Workshops that run their own small dispensing, pick-and-place, engraving and test machines need a ready-made XY cross linear motion module: two straight axes at a right angle, one carried on the other, with a tool face on top. They buy it without motors, fit their own motors, switches and cables, and bolt it to a flat table. They also repair it themselves. Wearing parts and running play must therefore be looked after on the bench with hand keys and spanners, using parts from any bearing or drive dealer. With the power off, both axes must move when pushed by hand.

The machines stand indoors in dry workshop dust and run one shift a day. The tool face needs M5 threads. The maker is a mid-sized machine builder with milling, turning, grinding, sheet-metal work, welding and printing in house, and regular suppliers of extrusions, castings, forgings, mouldings, coatings and standard parts.

| Need | Target or limit |
|---|---|
| Yearly volume | 300 modules |
| Usable travel | at least 300 x 300 mm |
| Payload, anywhere in the travel | 5 kg |
| Load at rest, tool face above the lower axis | 180 N down |
| Roll on the lower axis at rest, as when someone leans on the upper one | 24.5 N m |
| Thrust, each axis | 100 N |
| Speed, each axis | 500 mm/s |
| Repeatability | 0.1 mm |
| Squareness of the axes | 0.1 mm over 300 mm |
| Plan size, without motors | 650 x 650 mm |
| Height, without motors | 160 mm |
| Mass, without motors | 5.5 kg |
| Motors to be accepted | NEMA 23, 8 mm shaft, up to 1.9 N m, mounted square or turned by 45 degrees |

The designer's answer:

**What the lower axis has to bear**

The upper axis, X, overhangs the lower one, Y, so roll on Y's carriage governs the guide. The worst payload position is the far left end of X, 202.5 mm from Y's centre line: 49 N x 0.2025 m = 9.9 N m. The leaning load of 24.5 N m is larger, so it sizes the beam and rollers.

The user's X motor hangs at the right end. I therefore set X 38 mm to the left. With a 1 kg motor, payload and motor together then give 7.7 N m one way and 8.4 N m the other. Centred, the worse side would see 10.6 N m.

Both axes use one module, so the user stocks one set of spares.

**Belt or screw**

A screw of 10 mm lead would have to turn at 3,000 rev/min for 500 mm/s, where a stepper has little torque left. A 15-tooth pulley of 5 mm pitch moves 75 mm a turn and needs 400 rev/min. Its pitch radius is 11.94 mm, so 100 N takes 1.2 N m of the motor's 1.9 N m before friction. No reducer is needed, and the axes can be pushed by hand.

The belt is 18 mm wide, polyurethane with steel cords. I set its pretension at 150 N. At the end of travel a short slack run gives up nearly all of the 100 N thrust and still keeps about 50 N.

**A guide whose rollers can be changed**

A 15 mm ball rail weighs about 1.4 kg/m, or 0.65 kg an axis, against 0.21 kg for two 6 mm shafts. Two such rails would take the stage from about 5.0 kg to 5.9 kg, past the mass limit. A 12 mm rail would pass on mass, but it needs a machined seat and a worn block is replaced whole.

I choose four grooved track rollers on hardened shafts held in the beam. Rollers are changed singly. Two of the four studs are eccentric by 0.6 mm and take out the play.

At 24.5 N m, the shafts, 36 mm apart, carry 681 N a side, or 340 N a roller, along the roller's axis. That force acts through the shaft's centre, 12.5 mm off the axis, and tilts the roller with 4.3 N m, so the rollers are double-row.

**A beam that resists twist**

The beam is a 6063-T6 extrusion, 45 mm wide and 465 mm long. Its closed middle box has 2 mm walls and a 3 mm deck. The box's torsion constant is about 46,000 mm⁴; the same walls slit open would give about 500. With 12.25 N m going to each foot over 160 mm, the middle twists about 1.6 mrad.

The belt returns inside this box. Side slots take M5 hammer nuts for the feet and for the user's switches. About 280 m of section a year justifies a die of its own.

**Pulleys between split ends**

The pulley's 27 mm flanges cannot pass through a 22 mm bearing bore, so each end is split through the pulley's axis. A finished spindle is laid in the block and the cap closes it. The belt pulls toward the beam, so the block carries the load and not the cap screws.

Block and cap are milled from 6061-T6 and bored as a dowelled pair. Two sealed 608 bearings carry each stainless 303 shaft. A key drives the pulley, and a set screw takes out the key's backlash.

The user must get at belts and bearings with hand keys. Circlips would need pliers and pressed-on bearings a puller. A plain 18 x 25 mm steel ring therefore keeps each bearing in. It is laid in with the spindle, in a groove that block and cap share. The bearing seats are ground to between 7.981 and 7.987 mm. A 608 is bored 7.992 to 8.000 mm, so it slides on with 5 to 19 µm of play.

**Fitting any NEMA 23**

The motor sits beside the block, where it adds little to the length. An investment-cast A356 bracket holds it 50 mm out, over a 25 x 30 mm clamp coupling rated at 4 N m. Eight threaded holes take the motor square or turned.

Turned, a 57 mm motor reaches at most 40.3 mm below its axis. The feet lift the beam 17 mm, which puts Y's axis 41 mm above the table.

**Holding and tensioning the belt ends**

Each belt end lies with six teeth in a toothed clamp, pinned into a tensioner in the end of the carriage. A key-shaped anchor slides in over the belt's back and presses it down by 0.1 mm, so the belt needs no holes. Two M4 screws draw the tensioner in, with 3 mm of take-up at each end. An M5 counter screw then locks it.

The anchor's toe meets a polyurethane bumper. The blow passes through the counter screw into the carriage.

**Crossing the axes squarely**

A milled plate carries X between two cheeks. Its tenon has 0.1 mm of play in the Y carriage's channel, which could skew the 66 mm long plate by 1.5 mrad. The fitter therefore holds it against one flank while screwing it down. X has another 0.1 mm between the cheeks and is squared with a dial gauge.

The plate leaves the wells of all four Y roller studs open, so they can be turned or lifted out with X in place.

**How the other pieces are made**

Carriages, feet and belt clamps are sawn from extrusions, because their constant sections do most of the work, and then milled or drilled. Tensioners and anchors are milled from 6061-T6. Studs are turned from 42CrMo4 and zinc plated. Roller spacers are turned and ground to one thickness, so that the rollers run level. The wiper caps are moulded in glass-filled nylon and hold die-cut oiled felts against the shafts. The bumpers are moulded too, with draft and no undercut.

The pulley shafts are turned and ground. Guide shafts, rollers, bearings, pulleys, belts, couplings and fasteners are bought. No cables or hoses are fitted; the user adds a drag chain.

**Building and servicing**

1. Slide the shafts into the beam and roll its lips onto them.
2. Run the built carriage on, set the eccentric studs and fit the tensioners.
3. Fit the end blocks, lay in the spindles with their keeper rings, thread the belt and close the caps.
4. Fit bumpers and anchors, tension and lock the belt, then add bracket and coupling.
5. Set Y in its feet, screw the crossing plate down, then set and square X.

To change a roller, the user takes off a wiper cap and the lock nut and lifts the stud. The roller then slides out through the end of the carriage.

To change a belt or a pulley bearing, the user takes out the belt anchors and then the end cap. For a belt both caps come off, so that the new one need not be fed round a pulley behind a closed cap. At the drive end, coupling and bracket come off first. The belt can then be drawn out and the spindle lifted from its block.

**Check against the brief**

- **Volume, 300 a year:** the processes suit it; dies and moulds are not costed.
- **Travel:** met, 329 mm between bumpers on each axis.
- **5 kg anywhere:** to be tested for sag at the tool and roller life; the payload's 9.9 N m of roll is 40 % of the 24.5 N m limit.
- **180 N at rest:** met on the rollers. X sits 8 mm off the middle of Y's carriage, so the worst Y roller bears about 55 N plus its share of X's weight, against 340 N in the lean below. Counting the box alone, the 180 N bends Y's beam by about 0.06 mm between its feet.
- **24.5 N m:** not shown. I estimate the rollers' static safety at only 0.7 to 1.2, so larger rollers or shafts set further apart are needed before release, and then a test. This is a limit at rest and not a running load.
- **100 N thrust:** met by the drive. Taken at the far end of X it also yaws Y's carriage with 20 N m, or 266 N on one roller at each end; that is to be tested.
- **500 mm/s, repeatability and squareness:** to be tested with motors fitted.
- **Plan size:** met, 584 x 584 mm over the motor flanges.
- **Height:** met, 140 mm.
- **Mass:** met; adding up the pieces gives about 5.0 kg.
- **Motors:** met, but a turned Y motor may clear the table by only 0.7 mm.
- **Hand service:** met for rollers, play, belts and the changing of pulley bearings, as the caps open with hexagon keys and the bearings have at least 5 µm of play on their seats. Whether the inner rings creep on these seats and wear the shaft under the belt's pull has to be tested. Missed for the guide shafts, which are rolled into the beam: they need a clamped seat, or the buyer must be asked whether a new beam will do. Dealer supply is open too, as the belt is slit to 18 mm and the felts are cut to shape; a stock belt width and a source of felts must be found.
- **Pushing by hand, tool threads:** met, with no reducer or self-locking screw in the drive and eight M5 threads in the tool face.
- **Dust, one shift a day:** felts wipe the guide shafts and the bearings are sealed, but roller and belt life is still to be calculated.

Three more points stay open. The X motor flange stands 7 mm above the tool face, so a wide tool plate can strike it; the buyer must be asked what plate width is needed. The feet and the crossing hold the beams by friction at slot nuts, whose grip under thrust and lean must be worked out. The bumper is struck only on its lowest 4 mm, so its force and travel in a stop from 500 mm/s need a sum.

design.py (build123d, millimetres) builds the pieces and their assembly, and ends with product, the parts list, where each made piece names the folder of its shop programs. Its other words: bodies: what moves as one, the first standing still; joins: how the copies of a body hold; joints: a tree, each at 0 in the pose drawn; flexible: thin and springy; stops: copies that meet at the end of a range; couples: gears, screws, belts and cables; order: each copy with the way it comes from, and how far; show: about six seconds of the product at work; stands: false if it is held, hung or bolted down; mounted: what a wall, door or bench holds; set: formed after fitting; carries: the load of its use; yearly: how many are made in a year; spec: the ratings, loads, sizes and flows of such a product; tools: tool points with their payload. Part 1 of 2:

FILE: design.py
"""XY cross of two belt-driven roller-guide modules, size 45, sold without motors.

A module's own frame: x along the travel toward the drive end, z up from the profile's underside.
"""
import math

from build123d import *


# ---- Screws: head diameter, head height, key; clearance holes and pitches
CAP_HEAD = {3: (5.5, 3, 2.5), 4: (7, 4, 3), 5: (8.5, 5, 4)}  # ISO 4762
BUTTON_HEAD = {5: (9.5, 2.75, 3)}  # ISO 7380
SUNK_HEAD = {3: (6.72, 1.86, 2)}  # ISO 10642
CLEAR = {3: 3.4, 4: 4.5, 5: 5.5}
PITCH = {3: 0.5, 4: 0.7, 5: 0.8, 6: 1}
EDGE = 0.4  # broken edges and lead-ins

# ---- Profile
RAIL_L, RAIL_W, RAIL_WALL = 465, 45, 1.5
RAIL_SOLE, RAIL_WEB, RAIL_DECK = 2, 2, 3  # the closed box under the ridges that carries the roll
SKIM = 0.3  # milled off the extruded faces where profile and foot fit each other
SHOULDER_Z, NECK_Y = 24, 18  # the side steps in under the rollers
GUIDE_Y, GUIDE_Z = 18, 35
GUIDE_D = 6  # h6, for SG66 rollers
GUIDE_PLAY, GUIDE_GRIP = 0.2, 0.02  # the groove as extruded, and once its lips are rolled onto the shaft
GUIDE_OUT = 4  # the shafts run on into the blocks as dowels
SOCKET_W, SOCKET_H, SOCKET_DEEP = GUIDE_D + 1, GUIDE_D + 0.1, GUIDE_OUT + 0.3  # their slots allow for the extrusion's scatter in width
RIDGE_R, RIDGE_TIP_Y = 5, 19
LEDGE_Z, TRACK_Z = 33, 27.5  # sunk track under the belt clamps
TRACK_W = 23.4  # to pass the tensioners' walls
SLOT_Z, SLOT_W, SLOT_LIP, SLOT_ROOM, SLOT_DEEP = 9, 6.2, 1.6, 10.8, 6.2  # slot 6, for hammer nuts
PORT_Y, PORT_LOW_Z, PORT_HIGH_Z = 7.5, 5.2, 23  # M4 screw ports
PORT_D, PORT_BOSS, PORT_SLIT, PORT_THREAD = 3.3, 7, 2, 12

# ---- Belt and pulleys: HTD 5M, 75 mm a turn
BELT_PITCH, BELT_W, TEETH = 5, 18, 15
BELT_BACK, BELT_LAND = 1.17, 0.57  # outside and inside the pitch line
BELT_TOOTH = [(0.58, 1.94), (1.07, 1.61), (1.44, 0.97), (1.6, 0)]  # half a tooth: along, below the land; no root radius
BELT_GAP = 45  # between the ends, under the carriage
PITCH_R = TEETH * BELT_PITCH / (2 * math.pi)
GROOVE_DEEP, GROOVE_R, TIP_R = 2.2, 1.65, 0.35  # of pulley and clamp
PULLEY_FACE, PULLEY_BORE = BELT_W + 2, 10
FLANGE_D, FLANGE_T, FLANGE_FLAT_D, FLANGE_FLARE = 27, 1.5, 23, 0.3
PULLEY_L = PULLEY_FACE + 2 * FLANGE_T
SET_SCREW_L, SET_SCREW_TURN = 4, 5 * 360 / TEETH  # M3, in the fifth groove from the key; it takes out the key's backlash
AXLE_Z = 24
LAND_Z = AXLE_Z + PITCH_R - BELT_LAND
BACK_Z = AXLE_Z + PITCH_R + BELT_BACK

# ---- Pulley shafts
SHAFT_D = 8
JOURNAL_D, STUB_D, HUB_SEAT_D = SHAFT_D - 0.014, SHAFT_D - 0.018, PULLEY_BORE - 0.01  # f5 in the bearings, which slide off by hand over the stub; f6 in the coupling, g6 in the pulley
BEARING_D, BEARING_W, BEARING_RACE = 22, 7, 12.5  # 608-2RS, in a plain H7 bore
BEARING_BEAD, BEARING_TRACK = 0.5, 0.7  # radii of a bead drawn for the balls, and of its track in the inner ring
ABUTMENT_D, ABUTMENT_L = 12, 1.5  # the collar that the pulley stops on
UNDERCUT_W, UNDERCUT_DEEP = 1.1, 0.15  # grinding relief at each shoulder
BEARING_Y = PULLEY_L / 2 + ABUTMENT_L
KEEPER_Y = BEARING_Y + BEARING_W
SHAFT_END = KEEPER_Y + 0.5
KEEPER_BORE, KEEPER_D, KEEPER_T = 18, 25, 1  # DIN 988; laid in with the spindle
KEEPER_GROOVE_D, KEEPER_GROOVE_W = KEEPER_D + 0.2, KEEPER_T + 0.1
KEY_W, KEY_L, KEY_SHAFT, KEY_HUB = 3, 16, 1.8, 1.4  # DIN 6885
DRIVE_END = 44  # from the pulley's middle

# ---- End block and cap, split at the pulley's axis
BLOCK_L, CAP_L, BLOCK_W, BLOCK_H, BLOCK_R = 30, 22, 46, 46, 1
AXLE_X = RAIL_L / 2 + BLOCK_L
DOWEL_D, DOWEL_L, DOWEL_IN = 4, 10, 6  # ISO 2338 m6; block and cap are bored as a dowelled pair, and stay together
DOWELS = [(17.5, 16.5), (-17.5, -18.5)]  # unequal, so that the cap goes on one way only
DOWEL_TIGHT, DOWEL_LOOSE = DOWEL_D - 0.02, DOWEL_D + 0.02  # reamed in the block and in the cap
DOWEL_DRILL, DOWEL_SPARE = DOWEL_D - 0.2, 0.6  # the reamer runs on past the pin, and the drill past the reamer
ROOM_W, ROOM_H, ROOM_DEEP, ROOM_R = PULLEY_L + 4, 28.6, 14.5, 2.5  # round the pulley; its corners clear the flanges over the shaft's end float
PASS_W, PASS_H, PASS_Z = 23, 5.6, 11.4  # belt passages above and below the axis
SIDE_X, SIDE_Z, SIDE_THREAD = 18, 13, 7.5  # M4, for the bracket on either side
TIE_Z, TIE_THREAD, TIE_SINK_D = 17.5, 7, 6  # upper cap screws, M3, above the axis
SINK_D, CAP_SINK, BLOCK_GRIP = 7.5, 7, 10  # counterbores
NOTCH_L, NOTCH_R = 7, 2.5  # lets nuts into the side slots

# ---- Bumper
BUMPER_L, BUMPER_W, BUMPER_UP, BUMPER_DOWN = 21, 19, 4, 7.5
PEG_Y, PEG_Z, PEG_D, PEG_L = 5, -3.9, 3.8, 5  # two pegs behind the nose, which each blow drives home
PEG_HOLE_D, PEG_HOLE_L = 3.5, PEG_L + 1.5
DRAFT = 1

# ---- Motor bracket
BRACKET_L, BASE_W, BASE_T, BAR_W, BAR_ROOT_R, BRACKET_BORE = 50, 44, 8, 17, 0.8, 35
STAR_W, STAR_T, STAR_R = 55, 8, 4
MOTOR_HOLES, PILOT_D, PILOT_DEEP = 47.14, 38.15, 3  # NEMA 23
RELIEF_D, RELIEF_DEEP = 46, 0.6  # shallow, so that the motor's pilot still enters
ACCESS_D = 4  # holes in the flange, for a straight key on the bracket screws
SPIGOT_D, SPIGOT_L, BASE_BORE = BEARING_D - 0.05, 1.5, 18
COUPLING_D, COUPLING_L, COUPLING_Y, MOTOR_SHAFT_D = 25, 30, 32.5, 8

# ---- Carriage
CAR_L, CAR_W, CAR_TOP, CAR_UNDER = 107, 90, 54, 41
CHANNEL_W, CHANNEL_Z = 41, 52
VOID_W, VOID_H, VOID_R, VOID_Y, VOID_Z = 6.5, 6, 0.5, 6.5, (CAR_UNDER + CHANNEL_Z) / 2  # two hollows in the middle web
SKIRT_T, SKIRT_Z, ROOF_Z = 2.8, 29, 42
BAY_X = 41  # the bays at the ends take the tensioners
BAY_R = 2.2  # round corners
TOOL_HOLES = [(94, 75), (34, 64)]  # M5
ROLLER_X, ROLLER_Y = 38, 30.5
ROLLER_BORE, ROLLER_D, ROLLER_W, ROLLER_HUB_W, ROLLER_RACE = 6, 22, 10, 11, 10.5  # SG66
WELL_D, WELL_DEEP = 13, 6.5
STUD_HEAD_D, STUD_HEAD_H, STUD_KEY = 10, 4.5, 5
STUD_SOCKET, STUD_PILOT = 3, 3.6  # depths of the hexagon and of its drilled pilot
STUD_FLANGE_D, STUD_FLANGE_T, STUD_SEAT_D, STUD_L = 12.5, 1.5, 8, 26.5
STUD_PLAY, STUD_THREAD = 0.02, 10  # seat and journal are g6 once plated; M6 on the end only
THROW = 0.6  # of the eccentric stud
STUD_Z = CAR_TOP - WELL_DEEP
ROLLER_Z = GUIDE_Z - ROLLER_HUB_W / 2
STUD_SEAT_L = STUD_Z - ROOF_Z - 0.3  # it ends short, so that the nut clamps
COLLAR_BORE, COLLAR_D, COLLAR_L = ROLLER_BORE + 0.1, 15, ROOF_Z - ROLLER_Z - ROLLER_HUB_W  # roller spacer

# ---- Belt ends
TENSIONER_L, TENSIONER_W, TENSIONER_TOP, TENSIONER_R = 14, 38, 50.5, 0.5
TAKE_UP = 3  # at each end, more than a tooth in all
BAY_END, LIP_Z = CAR_L / 2 - TENSIONER_L - TAKE_UP, TENSIONER_TOP + 0.3  # the bay runs on under a lip
TENSION_Y, ANCHOR_Y, TENSION_Z = 14, 5.6, 46
TENSION_THREAD, ANCHOR_THREAD = 12.5, 7
COUNTER_L = 10  # M5 counter screw, in line with the tension screws
TONGUE_L, TONGUE_W, TONGUE_H = 24, VOID_W - 0.6, VOID_H - 0.3
WALL_T, WALL_TOP = 1.8, 36.5  # the tensioner's walls beside the belt
ANCHOR_T, ANCHOR_SEAT_W, TOE_X, TOE_TOP = 4, BELT_W + 0.4, 57.5, 42.8
HEEL_L, HEEL_Z, HEEL_RISE = 5, CAR_UNDER - 0.3, 0.5  # the anchor's heel wedges under the tensioner
TAIL_TOP, TAIL_LEAD, BELT_SQUEEZE = HEEL_Z - HEEL_RISE, 1, 0.1
CLAMP_TEETH, CLAMP_T = 6, 6.7
CLAMP_X = [BELT_GAP / 2 + k * BELT_PITCH for k in (1, 5)]  # cross pins under two of the clamp's crests
CLAMP_PIN_D, CLAMP_PIN_L, CLAMP_PIN_DOWN = 2.5, ANCHOR_SEAT_W + 2 * WALL_T, 3.7  # ISO 8752

# ---- Wiper caps
WIPER_T, WIPER_IN, WIPER_OUT, WIPER_LOW, WIPER_TOP, WIPER_BEVEL = 5, 21.5, 43, 30.5, 53, 5
WIPER_WALL, WIPER_BOSS = 2.2, 8.5
WIPER_SCREW_Y, WIPER_SCREW_Z, WIPER_THREAD = 31.5, 47, 6
WIPER_PIN_Y, WIPER_PIN_D, WIPER_PIN_L = 25, 3, 2.5
WIPER_HOLE_D, WIPER_HOLE_L = WIPER_PIN_D + 0.2, WIPER_PIN_L + 0.5
FELT_T, FELT_H, FELT_END, FELT_SQUEEZE = 2, 5, 28.5, 0.9

# ---- Feet and crossing plate
FOOT_L, FOOT_W, FOOT_H, FOOT_T, FOOT_BED, FOOT_R, FOOT_X = 80, 79, 17, 11, 4, 11, 160  # high enough for a NEMA 23 turned by 45 degrees to clear the table
FOOT_BLEND, FOOT_CROWN = 4, 3  # radii at the root and the top of each cheek
FOOT_HOLES, FOOT_SINK_D, FOOT_SINK = (57, 66), 9.5, 5.2  # for M5 cap screws
CHEEK_IN, CHEEK_OUT, CHEEK_TOP, CHEEK_R, CHEEK_SCREW_X = RAIL_W / 2 + 0.05, 27, 16, 12, 21.5
CROSS_T, CROSS_FRONT, CROSS_R = 8, 39, 4
CROSS_BACK, CROSS_CHEEK_L, CROSS_SCREW_X = CHEEK_OUT, 48, 18
CROSS_NOTCH_D = WELL_D + 1  # over the Y carriage's rear axles
TENON_W, TENON_H = CHANNEL_W - 0.1, CAR_TOP - CHANNEL_Z - 0.2  # held against one milled flank of the Y carriage's channel while it is screwed down, and so squares X

# ---- The cross and its pose
X_LEFT = 38  # middle of X, left of Y's centre line
X_BEHIND = 8  # X behind the middle of the Y carriage
AT = {"y": 19, "x": 26}  # each carriage, from the middle toward the drive
SIDE = {"y": 1, "x": -1}  # the side of each module that has the motor bracket
HALF_STROKE = RAIL_L / 2 - BUMPER_L / 2 - TOE_X

UP = (Align.CENTER, Align.CENTER, Align.MIN)
DOWN = (Align.CENTER, Align.CENTER, Align.MAX)
BOTH = (1, -1)


# ================================================================ the beam

def profile_section(groove):
    """The extrusion, across the module: two ridges that hold the shafts, two side slots, a box for the belt's return, and a cell over each slot."""
    side, floor = RAIL_W / 2, RAIL_W / 2 - SLOT_DEEP
    slot_roof, web, deck = SLOT_Z + SLOT_ROOM / 2 + RAIL_WALL, floor - RAIL_WEB, TRACK_Z - RAIL_DECK
    with BuildSketch() as hollow:
        Polygon((0, RAIL_SOLE), (web, RAIL_SOLE), (web, deck), (0, deck), align=None)
        Polygon((floor, slot_roof), (side - RAIL_WALL, slot_roof), (side - RAIL_WALL, SHOULDER_Z - 1.2), (floor, SHOULDER_Z + 0.2), align=None)
        fillet([v for v in hollow.vertices() if v.X > 0], 1.5)
        with Locations((PORT_Y, PORT_LOW_Z - 1), (PORT_Y, PORT_HIGH_Z + 1)):
            SlotOverall(PORT_BOSS + 2, PORT_BOSS, rotation=90, mode=Mode.SUBTRACT)
        with Locations((PORT_Y, PORT_LOW_Z - 3), (PORT_Y, PORT_HIGH_Z + 3)):
            Rectangle(PORT_BOSS, 4, mode=Mode.SUBTRACT)
    with BuildSketch() as section:
        with BuildLine():
            Polyline((GUIDE_Y - RIDGE_R, GUIDE_Z), (GUIDE_Y - RIDGE_R, LEDGE_Z), (TRACK_W / 2, LEDGE_Z), (TRACK_W / 2, TRACK_Z), (0, TRACK_Z),
                     (0, 0), (side + SKIM, 0), (side + SKIM, SHOULDER_Z), (NECK_Y, SHOULDER_Z + 1.5), (NECK_Y, GUIDE_Z - RIDGE_R - 1),
                     (RIDGE_TIP_Y, GUIDE_Z - RIDGE_R), (RIDGE_TIP_Y, GUIDE_Z + RIDGE_R), (GUIDE_Y, GUIDE_Z + RIDGE_R))
            CenterArc((GUIDE_Y, GUIDE_Z), RIDGE_R, 90, 90)
        make_face()
        fillet([v for v in section.vertices() if v.X > 0 and (v.Y < GUIDE_Z - 1 or v.X > GUIDE_Y + 0.5)], 0.6)
        add(hollow.sketch, mode=Mode.SUBTRACT)
        with Locations((GUIDE_Y, GUIDE_Z)):
            Circle(groove / 2, mode=Mode.SUBTRACT)
        with Locations((floor, SLOT_Z)):
            RectangleRounded(SLOT_DEEP - SLOT_LIP, SLOT_ROOM, 0.4, align=(Align.MIN, Align.CENTER), mode=Mode.SUBTRACT)
            Rectangle(SLOT_DEEP + SKIM, SLOT_W, align=(Align.MIN, Align.CENTER), mode=Mode.SUBTRACT)
        for z, mouth in ((PORT_LOW_Z, Align.MIN), (PORT_HIGH_Z, Align.MAX)):
            with Locations((PORT_Y, z)):
                Circle(PORT_D / 2, mode=Mode.SUBTRACT)
                Rectangle(PORT_SLIT, PORT_BOSS, align=(Align.CENTER, mouth), mode=Mode.SUBTRACT)
        mirror(about=Plane.YZ)
    return section.sketch


PORTS = [(s * PORT_Y, z) for z in (PORT_LOW_Z, PORT_HIGH_Z) for s in BOTH]


def make_profile(groove=GUIDE_D - GUIDE_GRIP):
    with BuildPart() as profile:
        extrude(Plane.YZ * profile_section(groove), amount=RAIL_L / 2, both=True)
        Box(RAIL_L, RAIL_W, 2 * BLOCK_H, mode=Mode.INTERSECT)
        for end in BOTH:
            with Locations(Plane.YZ.offset(end * RAIL_L / 2)), Locations(*PORTS):
                Cylinder(4 / 2, 2 * PORT_THREAD, mode=Mode.SUBTRACT)
    return profile.part


# ================================================================ the ends; origin on the pulley's axis, x outward

def housing_half(length, way, dowel_hole, dowel_in):
    """What block and cap share: the outside, half the pulley's room, half of each bearing seat and keeper groove, two dowel holes, and four threads for the bracket."""
    with BuildPart() as half:
        with BuildSketch(Plane.YZ), Locations((0, BLOCK_H / 2 - AXLE_Z)):
            RectangleRounded(BLOCK_W, BLOCK_H, BLOCK_R)
        extrude(amount=way * length)
        chamfer([e for face in half.faces().filter_by(Axis.X) for e in face.edges()], EDGE)
        with BuildSketch(Plane.YZ):
            RectangleRounded(ROOM_W, ROOM_H, ROOM_R)
        extrude(amount=way * ROOM_DEEP, mode=Mode.SUBTRACT)
        with Locations(Plane.XZ):
            Cylinder(BEARING_D / 2, BLOCK_W, mode=Mode.SUBTRACT)
        for side in (Plane.XZ, -Plane.XZ):
            with Locations(side.offset(KEEPER_Y)):
                Cylinder(KEEPER_GROOVE_D / 2, KEEPER_GROOVE_W, align=UP, mode=Mode.SUBTRACT)
            with Locations(side.offset(BLOCK_W / 2)):
                Cone(BEARING_D / 2, BEARING_D / 2 + 0.3, 0.3, align=DOWN, mode=Mode.SUBTRACT)
                with Locations((way * SIDE_X, SIDE_Z), (way * SIDE_X, -SIDE_Z)):
                    Cylinder(4 / 2, SIDE_THREAD, align=DOWN, mode=Mode.SUBTRACT)
        with Locations(Plane.YZ), Locations(*DOWELS):
            Cylinder(dowel_hole / 2, 2 * (dowel_in + DOWEL_SPARE), mode=Mode.SUBTRACT)
            Cylinder(DOWEL_DRILL / 2, 2 * (dowel_in + 2 * DOWEL_SPARE), mode=Mode.SUBTRACT)
    return half.part


def pair(y, z):
    return [(y, z), (-y, z)]


def make_end_block():
    inner = Plane.YZ.offset(-BLOCK_L)
    with BuildPart() as block:
        add(housing_half(BLOCK_L, -1, DOWEL_TIGHT, DOWEL_IN))
        with BuildSketch(inner):
            with Locations((0, PASS_Z), (0, -PASS_Z)):
                RectangleRounded(PASS_W, PASS_H, NOTCH_R)
            with Locations(*[(y, z - AXLE_Z) for y, z in PORTS]):
                Circle(CLEAR[4] / 2)
        extrude(amount=BLOCK_L, mode=Mode.SUBTRACT)
        with Locations(inner.offset(BLOCK_GRIP)), Locations(*pair(PORT_Y, PORT_HIGH_Z - AXLE_Z)):
            Cylinder(SINK_D / 2, BLOCK_L, align=UP, mode=Mode.SUBTRACT)
        with Locations(Plane.YZ), Locations(*pair(PORT_Y, TIE_Z)):
            Cylinder(3 / 2, TIE_THREAD, align=DOWN, mode=Mode.SUBTRACT)
        with BuildSketch(inner), Locations(*pair(GUIDE_Y, GUIDE_Z - AXLE_Z)):  # for the shafts' ends
            SlotOverall(SOCKET_W, SOCKET_H)
        extrude(amount=SOCKET_DEEP, mode=Mode.SUBTRACT)
        chamfer(block.edges(Select.LAST).group_by(Axis.X)[0], EDGE)
        with BuildSketch(inner), Locations(*pair(RAIL_W / 2, SLOT_Z - AXLE_Z)):
            RectangleRounded(2 * SLOT_DEEP, SLOT_ROOM, NOTCH_R)
        extrude(amount=NOTCH_L, mode=Mode.SUBTRACT)
        with Locations(inner), Locations(*pair(PEG_Y, BLOCK_H - AXLE_Z + PEG_Z)):
            Cylinder(PEG_HOLE_D / 2, PEG_HOLE_L, align=UP, mode=Mode.SUBTRACT)
    return block.part


CAP_SCREWS = pair(PORT_Y, TIE_Z) + pair(PORT_Y, PORT_LOW_Z - AXLE_Z)


def make_end_cap():
    with BuildPart() as cap:
        add(housing_half(CAP_L, 1, DOWEL_LOOSE, DOWEL_L - DOWEL_IN))
        with Locations(Plane.YZ.offset(CAP_L)):
            with Locations(*CAP_SCREWS[:2]):
                CounterBoreHole(CLEAR[3] / 2, TIE_SINK_D / 2, CAP_SINK)
            with Locations(*CAP_SCREWS[2:]):
                CounterBoreHole(CLEAR[4] / 2, SINK_D / 2, CAP_SINK)
    return cap.part


def make_bumper():
    """A pad on the block's top, and a solid nose that is pegged to its face. Origin: the block's inner top edge."""
    with BuildPart() as bumper:
        for way, high in ((-1, BUMPER_UP + BUMPER_DOWN), (1, BUMPER_UP)):
            with BuildSketch(Plane.YZ), Locations((0, BUMPER_UP)):
                RectangleRounded(BUMPER_W, high, 0.8, align=(Align.CENTER, Align.MAX))
            extrude(amount=BUMPER_L / 2, dir=(way, 0, 0), taper=DRAFT)
        with Locations(Plane.YZ), Locations(*pair(PEG_Y, PEG_Z)):
            Cylinder(PEG_D / 2, PEG_L - 1, align=UP)
            with Locations((0, 0, PEG_L)):
                Cone(PEG_D / 2, PEG_D / 2 - EDGE, 1, align=DOWN)
    return bumper.part


BRACKET_SCREWS = [(a * SIDE_X, b * SIDE_Z) for a in BOTH for b in BOTH]
MOTOR_R = MOTOR_HOLES / math.sqrt(2)


def bracket_body(stock=0.0):
    """Base, four bars and the star flange, along z from the block's side; stock is what the casting has on its machined faces."""
    with BuildPart() as window:
        with Locations((BAR_W / 2, BAR_W / 2, BASE_T)):
            Box(BASE_W, BASE_W, BRACKET_L - BASE_T - STAR_T, align=Align.MIN)
        fillet(window.edges(), BAR_ROOT_R)
    with BuildPart() as bore:
        with Locations((0, 0, BASE_T)):
            Cylinder(BRACKET_BORE / 2, BRACKET_L, align=UP)
        fillet(bore.edges().sort_by(Axis.Z)[0], BAR_ROOT_R)
    with BuildPart() as body:
        with BuildSketch(Plane.XY.offset(-stock)):
            RectangleRounded(BASE_W, BASE_W, 1)
        extrude(amount=BRACKET_L - STAR_T + stock)
        with PolarLocations(0, 4):
            add(window.part, mode=Mode.SUBTRACT)
        with BuildSketch(Plane.XY.offset(BRACKET_L - STAR_T)) as star:
            RectangleRounded(STAR_W, STAR_W, STAR_R)
            RectangleRounded(STAR_W, STAR_W, STAR_R, rotation=45)
            fillet(star.vertices().sort_by_distance((0, 0))[:8], 2)
        extrude(amount=STAR_T + stock)
        Cylinder(SPIGOT_D / 2 + stock, SPIGOT_L + stock, align=DOWN)
        add(bore.part, mode=Mode.SUBTRACT)
        Hole(BASE_BORE / 2)
    return body.part


def make_motor_bracket():
    with BuildPart() as bracket:
        add(bracket_body())
        chamfer(bracket.faces().sort_by(Axis.Z)[0].outer_wire().edges(), EDGE)
        with Locations((0, 0, BRACKET_L)):
            CounterBoreHole(PILOT_D / 2, RELIEF_D / 2, RELIEF_DEEP, PILOT_DEEP)
            with Locations((0, 0, -RELIEF_DEEP)):
                Cone(PILOT_D / 2, PILOT_D / 2 + 0.3, 0.3, align=DOWN, mode=Mode.SUBTRACT)
            with PolarLocations(MOTOR_R, 8):  # the motor goes on square or turned by 45 degrees
                Hole(4 / 2, STAR_T)
        with Locations(*BRACKET_SCREWS):
            Cylinder(CLEAR[4] / 2, BASE_T, align=UP, mode=Mode.SUBTRACT)
            Hole(ACCESS_D / 2)
    return bracket.part


UNDERCUTS = [(SHAFT_D, -BEARING_Y - UNDERCUT_W), (PULLEY_BORE, -PULLEY_L / 2), (SHAFT_D, BEARING_Y)]


def pulley_shaft(end):
    """Along z from the pulley's middle. The pulley stops on a collar, and each bearing on a shoulder of its own."""
    with BuildPart() as shaft:
        Cylinder(HUB_SEAT_D / 2, 2 * BEARING_Y)
        chamfer(shaft.edges().sort_by(Axis.Z)[-1], 0.2)
        with Locations((0, 0, -BEARING_Y)):
            Cylinder(ABUTMENT_D / 2, ABUTMENT_L, align=UP)
        Cylinder(JOURNAL_D / 2, 2 * SHAFT_END)
        Cylinder(STUB_D / 2, end, align=UP)
        rims = shaft.edges().sort_by(Axis.Z)
        chamfer([rims[0], rims[-1]], EDGE)
        for size, z in UNDERCUTS:
            with BuildSketch(Plane.XY.offset(z)):
                Circle(size)
                Circle(size / 2 - UNDERCUT_DEEP, mode=Mode.SUBTRACT)
            extrude(amount=UNDERCUT_W, mode=Mode.SUBTRACT)
    return shaft.part


def make_drive_shaft():
    with BuildPart() as shaft:
        add(pulley_shaft(DRIVE_END))
        with BuildSketch(Plane.YZ.offset(PULLEY_BORE / 2)):
            SlotOverall(KEY_L, KEY_W, rotation=90)
        extrude(amount=-KEY_SHAFT, mode=Mode.SUBTRACT)
    return shaft.part


def make_idler_shaft():
    return pulley_shaft(SHAFT_END)


def ring(bore, outside, length):
    with BuildPart() as tube:
        Cylinder(outside / 2, length, align=UP)
        Hole(bore / 2)
    return tube.part


# ================================================================ the carriage; origin under its middle, on the profile's underside

def carriage_section(channel=CHANNEL_W):
    """The extrusion: two tool pads with a shallow channel between them, and a skirt outside the rollers."""
    side = CAR_W / 2
    with BuildSketch() as section:
        Polygon((0, CAR_UNDER), (CHANNEL_W / 2 - 1, CAR_UNDER), (CHANNEL_W / 2, ROOF_Z), (side - SKIRT_T, ROOF_Z), (side - SKIRT_T, SKIRT_Z), (side, SKIRT_Z),
                (side, CAR_TOP), (channel / 2, CAR_TOP), (channel / 2, CHANNEL_Z), (0, CHANNEL_Z), align=None)
        fillet([v for v in section.vertices() if v.X > ROLLER_Y], 1)
        mirror(about=Plane.YZ)
        with Locations(*pair(VOID_Y, VOID_Z)):
            RectangleRounded(VOID_W, VOID_H, VOID_R, mode=Mode.SUBTRACT)
    return section.sketch


def make_carriage():
    with BuildPart() as carriage:
        extrude(Plane.YZ * carriage_section(), amount=CAR_L / 2, both=True)
        for x, top in ((BAY_X, CAR_TOP), (BAY_END, LIP_Z)):
            with BuildSketch(), PolarLocations(x, 2):
                RectangleRounded(CAR_L, CHANNEL_W, BAY_R, align=(Align.MIN, Align.CENTER))
            extrude(amount=top, mode=Mode.SUBTRACT)
        with Locations((0, 0, CAR_TOP)):
            with GridLocations(2 * ROLLER_X, 2 * ROLLER_Y, 2, 2):
                CounterBoreHole(STUD_SEAT_D / 2, WELL_D / 2, WELL_DEEP, CAR_TOP - ROOF_Z)
                with Locations((0, 0, -WELL_DEEP)):
                    Cone(STUD_SEAT_D / 2, STUD_SEAT_D / 2 + 0.3, 0.3, align=DOWN, mode=Mode.SUBTRACT)
            for along, across in TOOL_HOLES:
                with GridLocations(along, across, 2, 2):
                    Hole(5 / 2, CAR_TOP - ROOF_Z)
        for end in BOTH:
            with Locations(Plane.YZ.offset(end * BAY_END)), Locations(*pair(TENSION_Y, TENSION_Z)):
                Cylinder(4 / 2, 2 * TENSION_THREAD, mode=Mode.SUBTRACT)
            with Locations(Plane.YZ.offset(end * CAR_L / 2)):
                with Locations(*pair(WIPER_SCREW_Y, WIPER_SCREW_Z)):
                    Cylinder(3 / 2, 2 * WIPER_THREAD, mode=Mode.SUBTRACT)
                with Locations(*pair(WIPER_PIN_Y, WIPER_SCREW_Z)):
                    Cylinder(WIPER_HOLE_D / 2, 2 * WIPER_HOLE_L, mode=Mode.SUBTRACT)
    return carriage.part


def roller_stud(throw):
    """Socket head, flange, a seat in the carriage, and the roller's journal, which lies off the seat's axis by throw. Origin under the flange."""
    with BuildPart() as stud:
        Cylinder(STUD_HEAD_D / 2, STUD_HEAD_H, align=UP)
        chamfer(stud.edges().sort_by(Axis.Z)[-1], EDGE)
        Cylinder(STUD_FLANGE_D / 2, STUD_FLANGE_T, align=UP)
        Cylinder((STUD_SEAT_D - STUD_PLAY) / 2, STUD_SEAT_L, align=DOWN)
        chamfer(stud.edges().sort_by(Axis.Z)[0], 0.2)
        with Locations((throw, 0)):
            Cylinder((ROLLER_BORE - STUD_PLAY) / 2, STUD_L, align=DOWN)
        chamfer(stud.edges().sort_by(Axis.Z)[0], 0.7)
        with BuildSketch(Plane.XY.offset(STUD_HEAD_H)):
            RegularPolygon(STUD_KEY / 2 + 0.03, 6, major_radius=False)
        extrude(amount=-STUD_SOCKET, mode=Mode.SUBTRACT)
        with Locations((0, 0, STUD_HEAD_H)):
            Hole(STUD_KEY / 2, STUD_PILOT)
    return stud.part


def make_concentric_stud():
    return roller_stud(0)


def make_eccentric_stud():
    return roller_stud(THROW)


def make_roller_spacer():
    return ring(COLLAR_BORE, COLLAR_D, COLLAR_L)


def make_tensioner():
    """Lies in the carriage's bay: two M4 screws draw it in, and a counter screw between them locks it against the carriage.
    Two walls carry the belt clamp. The belt pulls below the screws, so two tongues in the carriage's hollows keep it level."""
    face = Plane.YZ.offset(CAR_L / 2)
    with BuildPart() as tensioner:
        with BuildSketch(face) as section:
            with Locations((0, CAR_UNDER)):
                Rectangle(TENSIONER_W, TENSIONER_TOP - CAR_UNDER, align=(Align.CENTER, Align.MIN))
                Rectangle(CLAMP_PIN_L, CAR_UNDER - WALL_TOP, align=(Align.CENTER, Align.MAX))
            fillet(section.vertices().group_by(Axis.Y)[-1], TENSIONER_R)
        extrude(amount=-TENSIONER_L)
        with BuildSketch(face), Locations((0, WALL_TOP)):
            Rectangle(CLAMP_PIN_L, WALL_TOP - LAND_Z + CLAMP_T, align=(Align.CENTER, Align.MAX))
        extrude(amount=(BELT_GAP - CAR_L) / 2)
        with BuildSketch(face), Locations((0, HEEL_Z)):
            Rectangle(ANCHOR_SEAT_W, HEEL_Z, align=(Align.CENTER, Align.MAX))
        extrude(amount=-CAR_L / 2, mode=Mode.SUBTRACT)
        with BuildSketch(face.offset(-TENSIONER_L)), Locations(*pair(VOID_Y, VOID_Z)):
            Rectangle(TONGUE_W, TONGUE_H)
        extrude(amount=-TONGUE_L)
        chamfer(tensioner.edges().group_by(Axis.X)[0], EDGE)
        with BuildSketch(face):
            Rectangle(ANCHOR_SEAT_W, 2 * CAR_TOP)
        extrude(amount=-ANCHOR_T, mode=Mode.SUBTRACT)
        with Locations(face):
            with Locations(*pair(TENSION_Y, TENSION_Z)):
                Hole(CLEAR[4] / 2)
            with Locations(*pair(ANCHOR_Y, TENSION_Z)):
                Hole(3 / 2, ANCHOR_T + ANCHOR_THREAD)
            with Locations((0, TENSION_Z)):
                Hole(5 / 2)
        with Locations(Plane.XZ), Locations(*[(x, LAND_Z - CLAMP_PIN_DOWN) for x in CLAMP_X]):
            Hole(CLAMP_PIN_D / 2)
    return tensioner.part


def make_belt_anchor():
    """A key that slides in over the belt's back. Its two screws draw the heel under the tensioner, which presses the belt into the clamp.
    The toe meets the bumper, and a hexagon key reaches the counter screw through the upright's middle hole."""
    tip, inner, outer, sole = BELT_GAP / 2, CAR_L / 2 - ANCHOR_T, CAR_L / 2, BACK_Z - BELT_SQUEEZE
    heel = inner - HEEL_L
    with BuildPart() as anchor:
        with BuildSketch(Plane.XZ):
            Polygon((tip + TAIL_LEAD, sole), (TOE_X, sole), (TOE_X, TOE_TOP), (outer, TOE_TOP), (outer, TENSIONER_TOP), (inner, TENSIONER_TOP), (inner, HEEL_Z),
                    (heel + EDGE, HEEL_Z), (heel, HEEL_Z - EDGE), (heel, TAIL_TOP), (tip, TAIL_TOP), (tip, sole + TAIL_LEAD), align=None)
        extrude(amount=BELT_W / 2, both=True)
        with Locations(Plane.YZ.offset(outer)), Locations((0, TENSION_Z), *pair(ANCHOR_Y, TENSION_Z)):
            Hole(CLEAR[3] / 2)
    return anchor.part


def clamp_section():
    """Toothed bar, HTD 5M; origin on the belt's land, at the middle of the carriage."""
    with BuildSketch() as section:
        with Locations((BELT_GAP / 2, 0)):
            Rectangle(CLAMP_TEETH * BELT_PITCH, CLAMP_T, align=(Align.MIN, Align.MAX))
        with Locations(*[(BELT_GAP / 2 + (k + 0.5) * BELT_PITCH, 0) for k in range(CLAMP_TEETH)]):
            SlotOverall(2 * GROOVE_DEEP, 2 * GROOVE_R, rotation=90, mode=Mode.SUBTRACT)
        fillet(section.vertices().group_by(Axis.Y)[-1], TIP_R)
    return section.sketch


def make_belt_clamp():
    with BuildPart() as clamp:
        extrude(Plane.XZ * clamp_section(), amount=BELT_W / 2, both=True)
        with Locations(Plane.XZ), Locations(*[(x, -CLAMP_PIN_DOWN) for x in CLAMP_X]):
            Hole(CLAMP_PIN_D / 2)
    return clamp.part


def wiper_outline():
    with BuildSketch() as outline:
        Polygon((WIPER_IN, WIPER_LOW), (WIPER_OUT - WIPER_BEVEL, WIPER_LOW), (WIPER_OUT, WIPER_LOW + WIPER_BEVEL), (WIPER_OUT, WIPER_TOP), (WIPER_IN, WIPER_TOP), align=None)
        fillet(outline.vertices(), 1)
    return outline.sketch


def felt_pocket():
    """Opens toward the guide shaft, with draft for its slide."""
    with BuildPart() as pocket:
        with BuildSketch(Plane.XZ.offset(-FELT_END)), Locations((WIPER_T / 2, GUIDE_Z)):
            Rectangle(FELT_T - 0.1, FELT_H - 0.1)
        with BuildSketch(Plane.XZ.offset(-WIPER_IN)), Locations((WIPER_T / 2, GUIDE_Z)):
            Rectangle(FELT_T + 0.1, FELT_H + 0.1)
        loft()
    return pocket.part


def make_left_wiper_cap():
    """Closes the roller channel and carries the felt; x = 0 on the carriage's end."""
    with BuildPart() as cap:
        extrude(Plane.YZ * wiper_outline(), amount=WIPER_T, taper=DRAFT)
        with BuildSketch(Plane.YZ):  # cored from behind, round the screw's boss, the pin's web and the felt's box
            add(wiper_outline())
            offset(amount=-WIPER_WALL, kind=Kind.INTERSECTION)
            with Locations((WIPER_SCREW_Y, WIPER_SCREW_Z)):
                Circle(WIPER_BOSS / 2, mode=Mode.SUBTRACT)
                Rectangle(WIPER_OUT, WIPER_PIN_D + 0.4, align=(Align.MAX, Align.CENTER), mode=Mode.SUBTRACT)
            with Locations((FELT_END + WIPER_WALL, GUIDE_Z + FELT_H / 2 + WIPER_WALL)):
                Rectangle(WIPER_OUT, WIPER_OUT, align=(Align.MAX, Align.MAX), mode=Mode.SUBTRACT)
        extrude(amount=WIPER_T - WIPER_WALL, mode=Mode.SUBTRACT)
        with Locations(Plane.YZ), Locations((WIPER_PIN_Y, WIPER_SCREW_Z)):
            Cylinder(WIPER_PIN_D / 2, WIPER_PIN_L, align=DOWN)
        chamfer(cap.edges().sort_by(Axis.X)[0], EDGE)
        with Locations(Plane.YZ.offset(WIPER_T)), Locations((WIPER_SCREW_Y, WIPER_SCREW_Z)):
            CounterSinkHole(CLEAR[3] / 2, SUNK_HEAD[3][0] / 2, counter_sink_angle=90)
        add(felt_pocket(), mode=Mode.SUBTRACT)
    return cap.part


def make_right_wiper_cap():
    with BuildPart() as cap:
        add(make_left_wiper_cap())
        mirror(about=Plane.XZ, mode=Mode.REPLACE)
    return cap.part


def make_felt_wiper():
    """Oiled felt, drawn at its free size; origin on the guide shaft's axis."""
    with BuildPart() as felt:
        with BuildSketch():
            with Locations((FELT_END - GUIDE_Y, 0)):
                Rectangle(FELT_END - RIDGE_TIP_Y - 0.5, FELT_H + FELT_SQUEEZE, align=(Align.MAX, Align.CENTER))
            with Locations((-FELT_SQUEEZE, 0)):
                Circle(GUIDE_D / 2, mode=Mode.SUBTRACT)
        extrude(amount=FELT_T)
    return felt.part


# ================================================================ feet and crossing; origin on the bed that the profile lies on

def cheek_outline(low, inside=CHEEK_IN):
    """One upright cheek, with a lead-in for the profile."""
    return [(CHEEK_OUT, low), (CHEEK_OUT, CHEEK_TOP), (CHEEK_IN + EDGE, CHEEK_TOP), (inside, CHEEK_TOP - EDGE + inside - CHEEK_IN), (inside, 0), (0, 0)]


def foot_section(inside=CHEEK_IN):
    flange = FOOT_T - FOOT_H
    with BuildSketch() as section:
        Polygon((0, -FOOT_BED), (CHEEK_IN, -FOOT_BED), (CHEEK_OUT + 1, -FOOT_H), (FOOT_W / 2, -FOOT_H), (FOOT_W / 2, flange), *cheek_outline(flange, inside), align=None)  # relieved underside
        fillet([v for v in section.vertices() if v.X > 0 > v.Y and v.X != CHEEK_OUT], 1)
        for z, radius in ((flange, FOOT_BLEND), (CHEEK_TOP, FOOT_CROWN)):
            fillet(section.vertices().sort_by_distance((CHEEK_OUT, z))[0], radius)
        mirror(about=Plane.YZ)
    return section.sketch


def make_foot():
    with BuildPart() as foot:
        extrude(Plane.YZ * foot_section(), amount=FOOT_L / 2, both=True)
        with BuildSketch():
            RectangleRounded(FOOT_L, FOOT_W, FOOT_R)
        extrude(amount=FOOT_H + CHEEK_TOP, both=True, mode=Mode.INTERSECT)
        with BuildSketch(Plane.XZ), Locations((0, CHEEK_TOP)):
            RectangleRounded(FOOT_L, FOOT_L, CHEEK_R, align=(Align.CENTER, Align.MAX))
        extrude(amount=FOOT_W, both=True, mode=Mode.INTERSECT)
        with Locations((0, 0, FOOT_T - FOOT_H)), GridLocations(*FOOT_HOLES, 2, 2):
            CounterBoreHole(CLEAR[5] / 2, FOOT_SINK_D / 2, FOOT_SINK)
        with Locations(Plane.XZ), Locations(*pair(CHEEK_SCREW_X, SLOT_Z)):
            Hole(CLEAR[5] / 2)
    return foot.part


CROSS_SCREWS = [(a * TOOL_HOLES[1][1] / 2, b * TOOL_HOLES[1][0] / 2 - X_BEHIND) for a in BOTH for b in BOTH]


def make_crossing_plate():
    """Keyed and screwed to the Y carriage; its cheeks hold X as the feet hold Y."""
    with BuildPart() as plate:
        with BuildSketch(), Locations((0, -CROSS_FRONT)):
            RectangleRounded(FOOT_L, CROSS_FRONT + CROSS_BACK, CROSS_R, align=(Align.CENTER, Align.MIN))
        extrude(amount=-CROSS_T)
        with Locations((0, -CROSS_FRONT, -CROSS_T)):
            Box(TENON_W, CROSS_FRONT + CROSS_BACK, TENON_H, align=(Align.CENTER, Align.MIN, Align.MAX))
        chamfer(plate.edges().group_by(Axis.Z)[0].filter_by(Axis.Y), EDGE)
        with Locations(*pair(ROLLER_Y, ROLLER_X - X_BEHIND)):
            Hole(CROSS_NOTCH_D / 2)
        with BuildSketch(Plane.YZ):
            Polygon((0, -1), *cheek_outline(-1), align=None)
            mirror(about=Plane.YZ)
        extrude(amount=CROSS_CHEEK_L / 2, both=True)
        with Locations(*CROSS_SCREWS):
            CounterBoreHole(CLEAR[5] / 2, FOOT_SINK_D / 2, FOOT_SINK)
        with Locations(Plane.XZ), Locations(*pair(CROSS_SCREW_X, SLOT_Z)):
            Hole(CLEAR[5] / 2)
    return plate.part


# ================================================================ bought parts

def belt_point(s, h):
    """The point s along the pitch line from the top of the idler toward the drive, and h outside it."""
    run, wrap = 2 * AXLE_X, math.pi * PITCH_R
    s %= 2 * (run + wrap)
    way, s = (1, s) if s < run + wrap else (-1, s - run - wrap)
    turn = max(s - run, 0) / PITCH_R
    return way * (min(s, run) - AXLE_X + (PITCH_R + h) * math.sin(turn)), AXLE_Z + way * (PITCH_R + h) * math.cos(turn)


def belt(at):
    """Open belt in place, its two ends under the carriage."""
    start, back = AXLE_X + at + BELT_GAP / 2, PITCH_R + BELT_BACK
    teeth = round((4 * AXLE_X - BELT_GAP) / BELT_PITCH) + TEETH
    tooth = [(-u, d) for u, d in BELT_TOOTH[::-1]] + BELT_TOOTH
    inside = [belt_point(start + (k + 0.5) * BELT_PITCH + u, -BELT_LAND - d) for k in range(teeth) for u, d in tooth]
    with BuildLine(Plane.XZ.offset(BELT_W / 2)) as side:
        Polyline((AXLE_X, BACK_Z), (at + BELT_GAP / 2, BACK_Z), (at + BELT_GAP / 2, LAND_Z), *inside,
                 (at - BELT_GAP / 2, LAND_Z), (at - BELT_GAP / 2, BACK_Z), (-AXLE_X, BACK_Z))
        CenterArc((-AXLE_X, AXLE_Z), back, 90, 180)
        Line((-AXLE_X, AXLE_Z - back), (AXLE_X, AXLE_Z - back))
        CenterArc((AXLE_X, AXLE_Z), back, -90, 180)
    with BuildPart() as loop:
        extrude(Face(side.wire()), amount=BELT_W, dir=(0, 1, 0))
    return loop.part


def make_black_belt():
    return belt(AT["y"])


def make_white_belt():
    return belt(AT["x"])


def make_guide_shaft():
    with BuildPart() as shaft:
        Cylinder(GUIDE_D / 2, RAIL_L + 2 * GUIDE_OUT)
        chamfer(shaft.edges().filter_by(GeomType.CIRCLE), EDGE)
    return shaft.part


def make_idler_pulley():
    """HTD 5M, with two flared flanges, a plain bore and a tapped hole in one groove."""
    face, end = PULLEY_FACE / 2, PULLEY_L / 2
    with BuildPart() as pulley:
        with BuildSketch() as teeth:
            Circle(PITCH_R - BELT_LAND)
            with PolarLocations(PITCH_R - BELT_LAND, TEETH):
                SlotOverall(2 * GROOVE_DEEP, 2 * GROOVE_R, mode=Mode.SUBTRACT)
            fillet(teeth.vertices().sort_by_distance((0, 0))[-2 * TEETH:], TIP_R)
        extrude(amount=face, both=True)
        with BuildSketch(Plane.XZ):
            Polygon((0, face), (FLANGE_FLAT_D / 2, face), (FLANGE_D / 2, face + FLANGE_FLARE), (FLANGE_D / 2, end), (0, end), align=None)
            mirror(about=Plane.XZ)
        revolve(axis=Axis.Z)
        Hole(PULLEY_BORE / 2)
        chamfer(pulley.edges(Select.LAST).filter_by(GeomType.CIRCLE), 0.3)
        with Locations(Plane.YZ.rotated((0, 0, SET_SCREW_TURN))):
            Cylinder(3 / 2, PITCH_R, align=UP, mode=Mode.SUBTRACT)
    return pulley.part


def make_pulley():
    """The same with a keyway."""
    with BuildPart() as pulley:
        add(make_idler_pulley())
        Box(PULLEY_BORE / 2 + KEY_HUB, KEY_W, PULLEY_L, align=(Align.MIN, Align.CENTER, Align.CENTER), mode=Mode.SUBTRACT)
    return pulley.part


def make_dowel():
    with BuildPart() as dowel:
        Cylinder(DOWEL_D / 2, DOWEL_L, align=UP)
        chamfer(dowel.edges().filter_by(GeomType.CIRCLE), EDGE)
    return dowel.part


def make_clamp_pin():
    """Slotted spring pin, as pressed in; its slot faces -y."""
    wall, slot = 0.5, 0.3
    with BuildPart() as pin:
        Cylinder(CLAMP_PIN_D / 2, CLAMP_PIN_L)
        chamfer(pin.edges().filter_by(GeomType.CIRCLE), wall / 2)
        Hole(CLAMP_PIN_D / 2 - wall)
        Box(slot, CLAMP_PIN_D, CLAMP_PIN_L, align=(Align.CENTER, Align.MAX, Align.CENTER), mode=Mode.SUBTRACT)
    return pin.part


def make_key():
    with BuildPart() as key:
        with BuildSketch():
            SlotOverall(KEY_L, KEY_W)
        extrude(amount=KEY_W)
        chamfer([e for face in key.faces().filter_by(Axis.Z) for e in face.edges()], 0.2)
    return key.part


def make_bearing_inner_ring():
    """With a track for the outer ring's bead, which stands for the balls that keep the two rings together."""
    with BuildPart() as inner:
        add(ring(SHAFT_D, BEARING_RACE, BEARING_W))
        with Locations((0, 0, BEARING_W / 2)):
            Torus(BEARING_RACE / 2, BEARING_TRACK, mode=Mode.SUBTRACT)
    return inner.part


def make_bearing_outer_ring():
    with BuildPart() as outer:
        Cylinder(BEARING_D / 2, BEARING_W, align=UP)
        chamfer(outer.edges().filter_by(GeomType.CIRCLE), 0.3)
        Hole(BEARING_RACE / 2 + 0.3)
        with Locations((0, 0, BEARING_W / 2)):
            Torus(BEARING_RACE / 2, BEARING_BEAD)
    return outer.part


def make_keeper_ring():
    return ring(KEEPER_BORE, KEEPER_D, KEEPER_T)


def make_roller_inner_ring():
    return ring(ROLLER_BORE, ROLLER_RACE, ROLLER_HUB_W)


def make_roller():
    with BuildPart() as roller:
        Cylinder(ROLLER_D / 2, ROLLER_W, align=UP)
        chamfer(roller.edges().filter_by(GeomType.CIRCLE), 0.3)
        with Locations((0, 0, ROLLER_W / 2)):
            Torus(ROLLER_Y - GUIDE_Y, GUIDE_D / 2, mode=Mode.SUBTRACT)
        Hole(ROLLER_RACE / 2 + 0.05)
    return roller.part


def make_coupling():
    """Two clamping hubs and a middle ring, joined by crossed webs."""
    with BuildPart() as coupling:
        Cylinder(COUPLING_D / 2, COUPLING_L, align=UP)
        chamfer(coupling.edges().filter_by(GeomType.CIRCLE), 0.5)
        for z, width, turn in ((13, 2, 90), (19.3, 0.8, 0)):
            with BuildSketch(Plane.XY.offset(z)):
                Circle(COUPLING_D)
                Rectangle(COUPLING_D - 4, 3, rotation=turn, mode=Mode.SUBTRACT)
            extrude(amount=width, mode=Mode.SUBTRACT)
        for z, turn in ((5, 180), (COUPLING_L - 6, 0)):  # each hub's slit, and the sunk screw across it
            with Locations(Location((0, 0, z), (0, 0, turn))):
                Box(1, COUPLING_D, 12, align=(Align.CENTER, Align.MAX, Align.CENTER), mode=Mode.SUBTRACT)
                with Locations(Plane.YZ.offset(3.5)), Locations((-8.3, 0)):
                    Cylinder(3.2, COUPLING_D, align=UP, mode=Mode.SUBTRACT)
                    add(cap_screw(3, 10))
        Cylinder(SHAFT_D / 2, 13, align=UP, mode=Mode.SUBTRACT)
        Hole(MOTOR_SHAFT_D / 2)
    return coupling.part


def screw(d, length, head, key, top):
    """A socket screw from its head's outline, which runs from the shank outward and up."""
    with BuildPart() as part:
        with BuildSketch(Plane.XZ):
            Polygon((0, -length), (0.38 * d, -length), (d / 2, 0.12 * d - length), *head, (0, top), align=None)
        revolve(axis=Axis.Z)
        with BuildSketch(Plane.XY.offset(top)):
            RegularPolygon(key / 2, 6, major_radius=False)
        extrude(amount=-0.65 * key, mode=Mode.SUBTRACT)
    return part.part


def cap_screw(d, length):
    wide, high, key = CAP_HEAD[d]
    return screw(d, length, [(d / 2, 0), (wide / 2, 0), (wide / 2, 0.9 * high), (0.45 * wide, high)], key, high)


def sunk_screw(d, length):
    wide, high, key = SUNK_HEAD[d]
    return screw(d, length, [(d / 2, -high), (wide / 2, 0)], key, 0)


def button_screw(d, length):
    wide, high, key = BUTTON_HEAD[d]
    with BuildPart() as part:
        add(screw(d, length, [(d / 2, 0), (0.2 * wide, high)], key, high))
        with BuildSketch(Plane.XZ):
            with BuildLine():
                Polyline((0.2 * wide, high), (0.2 * wide, 0), (wide / 2, 0), (wide / 2, 0.15 * high))
                RadiusArc((0.2 * wide, high), (wide / 2, 0.15 * high), d)
            make_face()
        revolve(axis=Axis.Z)
    return part.part


def make_set_screw():
    """ISO 4026 M3; origin on its top face."""
    return screw(3, SET_SCREW_L, [(3 / 2, 0)], 1.5, 0)


def make_counter_screw():
    """ISO 4026 M5; origin on its top face."""
    return screw(5, COUNTER_L, [(5 / 2, 0)], 2.5, 0)


def make_lock_nut():
    """ISO 7040 M6; it bears on z = 0."""
    flats, hexagon, collar = 10, 5.2, 1.8
    with BuildPart() as nut:
        with BuildSketch():
            RegularPolygon(flats / 2, 6, major_radius=False)
        extrude(amount=hexagon)
        Cone(flats / 2 - 0.1, flats / 2 + hexagon, hexagon, align=UP, mode=Mode.INTERSECT)
        with Locations((0, 0, hexagon)):
            Cone(9.4 / 2, 8 / 2, collar, align=UP)
        Hole(6 / 2)
    return nut.part


def make_slot_nut():
    """Hammer nut for slot 6: its shoulders lie on z = 0, the slot runs along x."""
    long, wide, thick, neck = 10, 5.8, 3.1, 1.3
    with BuildPart() as nut:
        for across, high in ((long, -thick), (wide, neck)):
            with BuildSketch() as plan:
                Rectangle(wide, across)
                fillet([v for v in plan.vertices() if v.X * v.Y > 0], 0.45 * wide)
            extrude(amount=high)
        Hole(5 / 2)
    return nut.part


# ================================================================ places: Y's copies first, then X's; drive end first

AXES = ("y", "x")
MODULE = {"y": Location((0, 0, FOOT_H), (0, 0, 90)),
          "x": Location((-X_LEFT, AT["y"] + X_BEHIND, FOOT_H + CAR_TOP + CROSS_T))}
ENDS = (Rot(0, 0, 0), Rot(0, 0, 180))
ALONG = Rot(0, 90, 0)  # turns a part's z into the module's x


def across(side):
    """Turns a part's z toward that side of the module, and its x upward."""
    return Location(Plane((0, 0, 0), x_dir=(0, 0, 1), z_dir=(0, side, 0)))


def spindle(axis, end):
    """A pulley shaft, turned so that the pulley's grooves meet the belt's teeth."""
    phase = math.degrees((AT[axis] - end * AXLE_X) % BELT_PITCH / PITCH_R)
    return MODULE[axis] * Pos(end * AXLE_X, 0, AXLE_Z) * Rot(0, phase - 720 / TEETH, 0) * across(SIDE[axis])

beams = [MODULE[a] for a in AXES]
blocks = [m * e * Pos(AXLE_X, 0, AXLE_Z) for m in beams for e in ENDS]
brackets = [MODULE[a] * Pos(AXLE_X, SIDE[a] * BLOCK_W / 2, AXLE_Z) * Rot(-90 * SIDE[a], 0, 0) for a in AXES]
spindles = [spindle(a, end) for a in AXES for end in BOTH]
set_screws = [s * Rot(0, 0, SET_SCREW_TURN) * Pos(HUB_SEAT_D / 2 + SET_SCREW_L, 0, 0) * ALONG for s in spindles]
journals = [s * flip for s in spindles for flip in (Rot(0, 0, 0), Rot(180, 0, 0))]
carriages = [MODULE[a] * Pos(AT[a], 0, 0) for a in AXES]
carriage_ends = [c * e for c in carriages for e in ENDS]
axles = [c * Pos(end * ROLLER_X + THROW * (side > 0), side * ROLLER_Y, 0) for c in carriages for side in BOTH for end in BOTH]
saddles = [(MODULE["y"] * Pos(end * FOOT_X, 0, 0), CHEEK_SCREW_X) for end in BOTH] + [(MODULE["x"] * Pos(X_LEFT, 0, 0), CROSS_SCREW_X)]
slot_screws = [p * Pos(end * x, 0, SLOT_Z) * Rot(-90 * side, 0, 0) for p, x in saddles for side in BOTH for end in BOTH]

if __name__ == "__main__":
    profile, guide_shaft, end_block, end_cap = make_profile(), make_guide_shaft(), make_end_block(), make_end_cap()
    bumper, motor_bracket, foot, crossing_plate = make_bumper(), make_motor_bracket(), make_foot(), make_crossing_plate()
    drive_shaft, idler_shaft, pulley, key = make_drive_shaft(), make_idler_shaft(), make_pulley(), make_key()
    idler_pulley, set_screw, keeper_ring, coupling = make_idler_pulley(), make_set_screw(), make_keeper_ring(), make_coupling()
    bearing_inner, bearing_outer = make_bearing_inner_ring(), make_bearing_outer_ring()
    carriage, concentric_stud, eccentric_stud = make_carriage(), make_concentric_stud(), make_eccentric_stud()
    roller_spacer, roller_inner, roller = make_roller_spacer(), make_roller_inner_ring(), make_roller()
    left_cap, right_cap, felt_wiper = make_left_wiper_cap(), make_right_wiper_cap(), make_felt_wiper()
    tensioner, belt_anchor, belt_clamp = make_tensioner(), make_belt_anchor(), make_belt_clamp()
    lock_nut, slot_nut, dowel, clamp_pin = make_lock_nut(), make_slot_nut(), make_dowel(), make_clamp_pin()
    m3x10, m3x20, m4x14, m4x20, m4x55 = cap_screw(3, 10), cap_screw(3, 20), cap_screw(4, 14), cap_screw(4, 20), cap_screw(4, 55)
    m4x25, m5x12, button_m5x10 = cap_screw(4, 25), cap_screw(5, 12), button_screw(5, 10)
    sunk_m3x10, counter_screw = sunk_screw(3, 10), make_counter_screw()

    assembly = Compound(children=[
        *[m * profile for m in beams],  # Profile
        *[m * Pos(0, s * GUIDE_Y, GUIDE_Z) * ALONG * guide_shaft for m in beams for s in BOTH],  # Guide shaft
        *[b * end_block for b in blocks],  # End block
        *[b * end_cap for b in blocks],  # End cap
        *[b * Pos(-DOWEL_IN, y, z) * ALONG * dowel for b in blocks for y, z in DOWELS],  # Dowel
        *[b * Pos(BLOCK_GRIP - BLOCK_L, s * PORT_Y, PORT_HIGH_Z - AXLE_Z) * ALONG * m4x20 for b in blocks for s in BOTH],  # Block screw
        *[b * Pos(CAP_L - CAP_SINK, y, z) * ALONG * m3x20 for b in blocks for y, z in CAP_SCREWS[:2]],  # Upper cap screw
        *[b * Pos(CAP_L - CAP_SINK, y, z) * ALONG * m4x55 for b in blocks for y, z in CAP_SCREWS[2:]],  # Lower cap screw
        *[b * Pos(-BLOCK_L, 0, BLOCK_H - AXLE_Z) * bumper for b in blocks],  # Bumper
        *[b * motor_bracket for b in brackets],  # Motor bracket
        *[b * Pos(x, y, BASE_T) * m4x14 for b in brackets for x, y in BRACKET_SCREWS],  # Bracket screw
        *[s * drive_shaft for s in spindles[0::2]],  # Drive shaft
        *[s * idler_shaft for s in spindles[1::2]],  # Idler shaft
        *[s * pulley for s in spindles[0::2]],  # Pulley
        *[s * idler_pulley for s in spindles[1::2]],  # Idler pulley
        *[s * Pos(PULLEY_BORE / 2 - KEY_SHAFT, 0, 0) * ALONG * key for s in spindles[0::2]],  # Key
        *[p * set_screw for p in set_screws],  # Set screw
        *[j * Pos(0, 0, BEARING_Y) * bearing_inner for j in journals],  # Bearing inner ring
        *[j * Pos(0, 0, BEARING_Y) * bearing_outer for j in journals],  # Bearing outer ring
        *[j * Pos(0, 0, KEEPER_Y) * keeper_ring for j in journals],  # Keeper ring
        spindles[0] * Pos(0, 0, COUPLING_Y) * coupling,  # Bright coupling-1
        spindles[2] * Pos(0, 0, COUPLING_Y) * coupling,  # Black coupling-1
        MODULE["y"] * make_black_belt(),  # Black belt-1
        MODULE["x"] * make_white_belt(),  # White belt-1
        *[c * carriage for c in carriages],  # Carriage
        *[c * Pos(end * ROLLER_X, ROLLER_Y, STUD_Z) * eccentric_stud for c in carriages for end in BOTH],  # Eccentric stud
        *[c * Pos(end * ROLLER_X, -ROLLER_Y, STUD_Z) * concentric_stud for c in carriages for end in BOTH],  # Concentric stud
        *[a * Pos(0, 0, ROLLER_Z + ROLLER_HUB_W) * roller_spacer for a in axles],  # Roller spacer
        *[a * Pos(0, 0, ROLLER_Z) * roller_inner for a in axles],  # Roller inner ring
        *[a * Pos(0, 0, GUIDE_Z - ROLLER_W / 2) * roller for a in axles],  # Roller
        *[a * Pos(0, 0, ROLLER_Z) * Rot(180, 0, 0) * lock_nut for a in axles],  # Lock nut
        *[e * Pos(CAR_L / 2, 0, 0) * left_cap for e in carriage_ends],  # Left wiper cap
        *[e * Pos(CAR_L / 2, 0, 0) * right_cap for e in carriage_ends],  # Right wiper cap
        *[e * Pos((CAR_L + WIPER_T - FELT_T) / 2, s * GUIDE_Y, GUIDE_Z) * ALONG * Rot(0, 0, 90 * s) * felt_wiper for e in carriage_ends for s in BOTH],  # Felt wiper
        *[e * Pos(CAR_L / 2 + WIPER_T, s * WIPER_SCREW_Y, WIPER_SCREW_Z) * ALONG * sunk_m3x10 for e in carriage_ends for s in BOTH],  # Wiper screw
        *[e * tensioner for e in carriage_ends],  # Tensioner
        *[e * belt_anchor for e in carriage_ends],  # Belt anchor
        *[e * Pos(0, 0, LAND_Z) * belt_clamp for e in carriage_ends],  # Belt clamp
        *[e * Pos(x, 0, LAND_Z - CLAMP_PIN_DOWN) * across(1) * clamp_pin for e in carriage_ends for x in CLAMP_X],  # Clamp pin
        *[e * Pos(CAR_L / 2, s * ANCHOR_Y, TENSION_Z) * ALONG * m3x10 for e in carriage_ends for s in BOTH],  # Anchor screw
        *[e * Pos(CAR_L / 2, s * TENSION_Y, TENSION_Z) * ALONG * m4x25 for e in carriage_ends for s in BOTH],  # Tension screw
        *[e * Pos(BAY_END + COUNTER_L, 0, TENSION_Z) * ALONG * counter_screw for e in carriage_ends],  # Counter screw
        *[p * foot for p, _ in saddles[:2]],  # Foot
        saddles[2][0] * crossing_plate,  # Crossing plate-1
        *[saddles[2][0] * Pos(x, y, -FOOT_SINK) * m5x12 for x, y in CROSS_SCREWS],  # Crossing screw
        *[p * Pos(0, 0, RAIL_W / 2 - SLOT_LIP) * slot_nut for p in slot_screws],  # Slot nut
        *[p * Pos(0, 0, CHEEK_OUT) * button_m5x10 for p in slot_screws],  # Slot screw
    ])


# ================================================================ the product

BELT = {"y": "Black belt-1", "x": "White belt-1"}
COUPLING = {"y": "Bright coupling-1", "x": "Black coupling-1"}
CARRIER = {"y": "base", "x": "y carriage"}
# Copies in one module
ON_BEAM = {"Profile": 1, "Guide shaft": 2, "End block": 2, "End cap": 2, "Block screw": 4, "Upper cap screw": 4, "Lower cap screw": 4,
           "Dowel": 4, "Bumper": 2, "Motor bracket": 1, "Bracket screw": 4, "Bearing outer ring": 4, "Keeper ring": 4}
ON_SPINDLES = {"Set screw": 2, "Bearing inner ring": 4}
ON_CARRIAGE = {"Carriage": 1, "Eccentric stud": 2, "Concentric stud": 2, "Roller spacer": 4, "Roller inner ring": 4, "Lock nut": 4,
               "Left wiper cap": 2, "Right wiper cap": 2, "Felt wiper": 4, "Wiper screw": 4, "Tensioner": 2, "Belt anchor": 2,
               "Belt clamp": 2, "Clamp pin": 4, "Anchor screw": 4, "Tension screw": 4, "Counter screw": 2}
COUNT = {**ON_BEAM, **ON_SPINDLES, **ON_CARRIAGE, "Roller": 4, "Drive shaft": 1, "Idler shaft": 1, "Pulley": 1, "Idler pulley": 1, "Key": 1}


def copies(piece, axis, end=None):
    """The names of a piece's copies in one module, or only at its drive end (0) or idler end (1)."""
    n = COUNT[piece]
    names = [f"{piece}-{AXES.index(axis) * n + k + 1}" for k in range(n)]
    return names if end is None else names[end * n // 2:(end + 1) * n // 2]


def one(piece, axis, k=0):
    return copies(piece, axis)[k]


def numbered(piece, *numbers):
    return [f"{piece}-{k}" for k in numbers]


def way(axis, x, y, z):
    """A direction of a module, in the product's frame."""
    return [-y, x, z] if axis == "y" else [x, y, z]


def point(place):
    return [round(v, 3) for v in place.position]


def shaft_of(axis, end):
    return one(("Drive shaft", "Idler shaft")[end], axis)


def pulley_of(axis, end):
    return one(("Pulley", "Idler pulley")[end], axis)
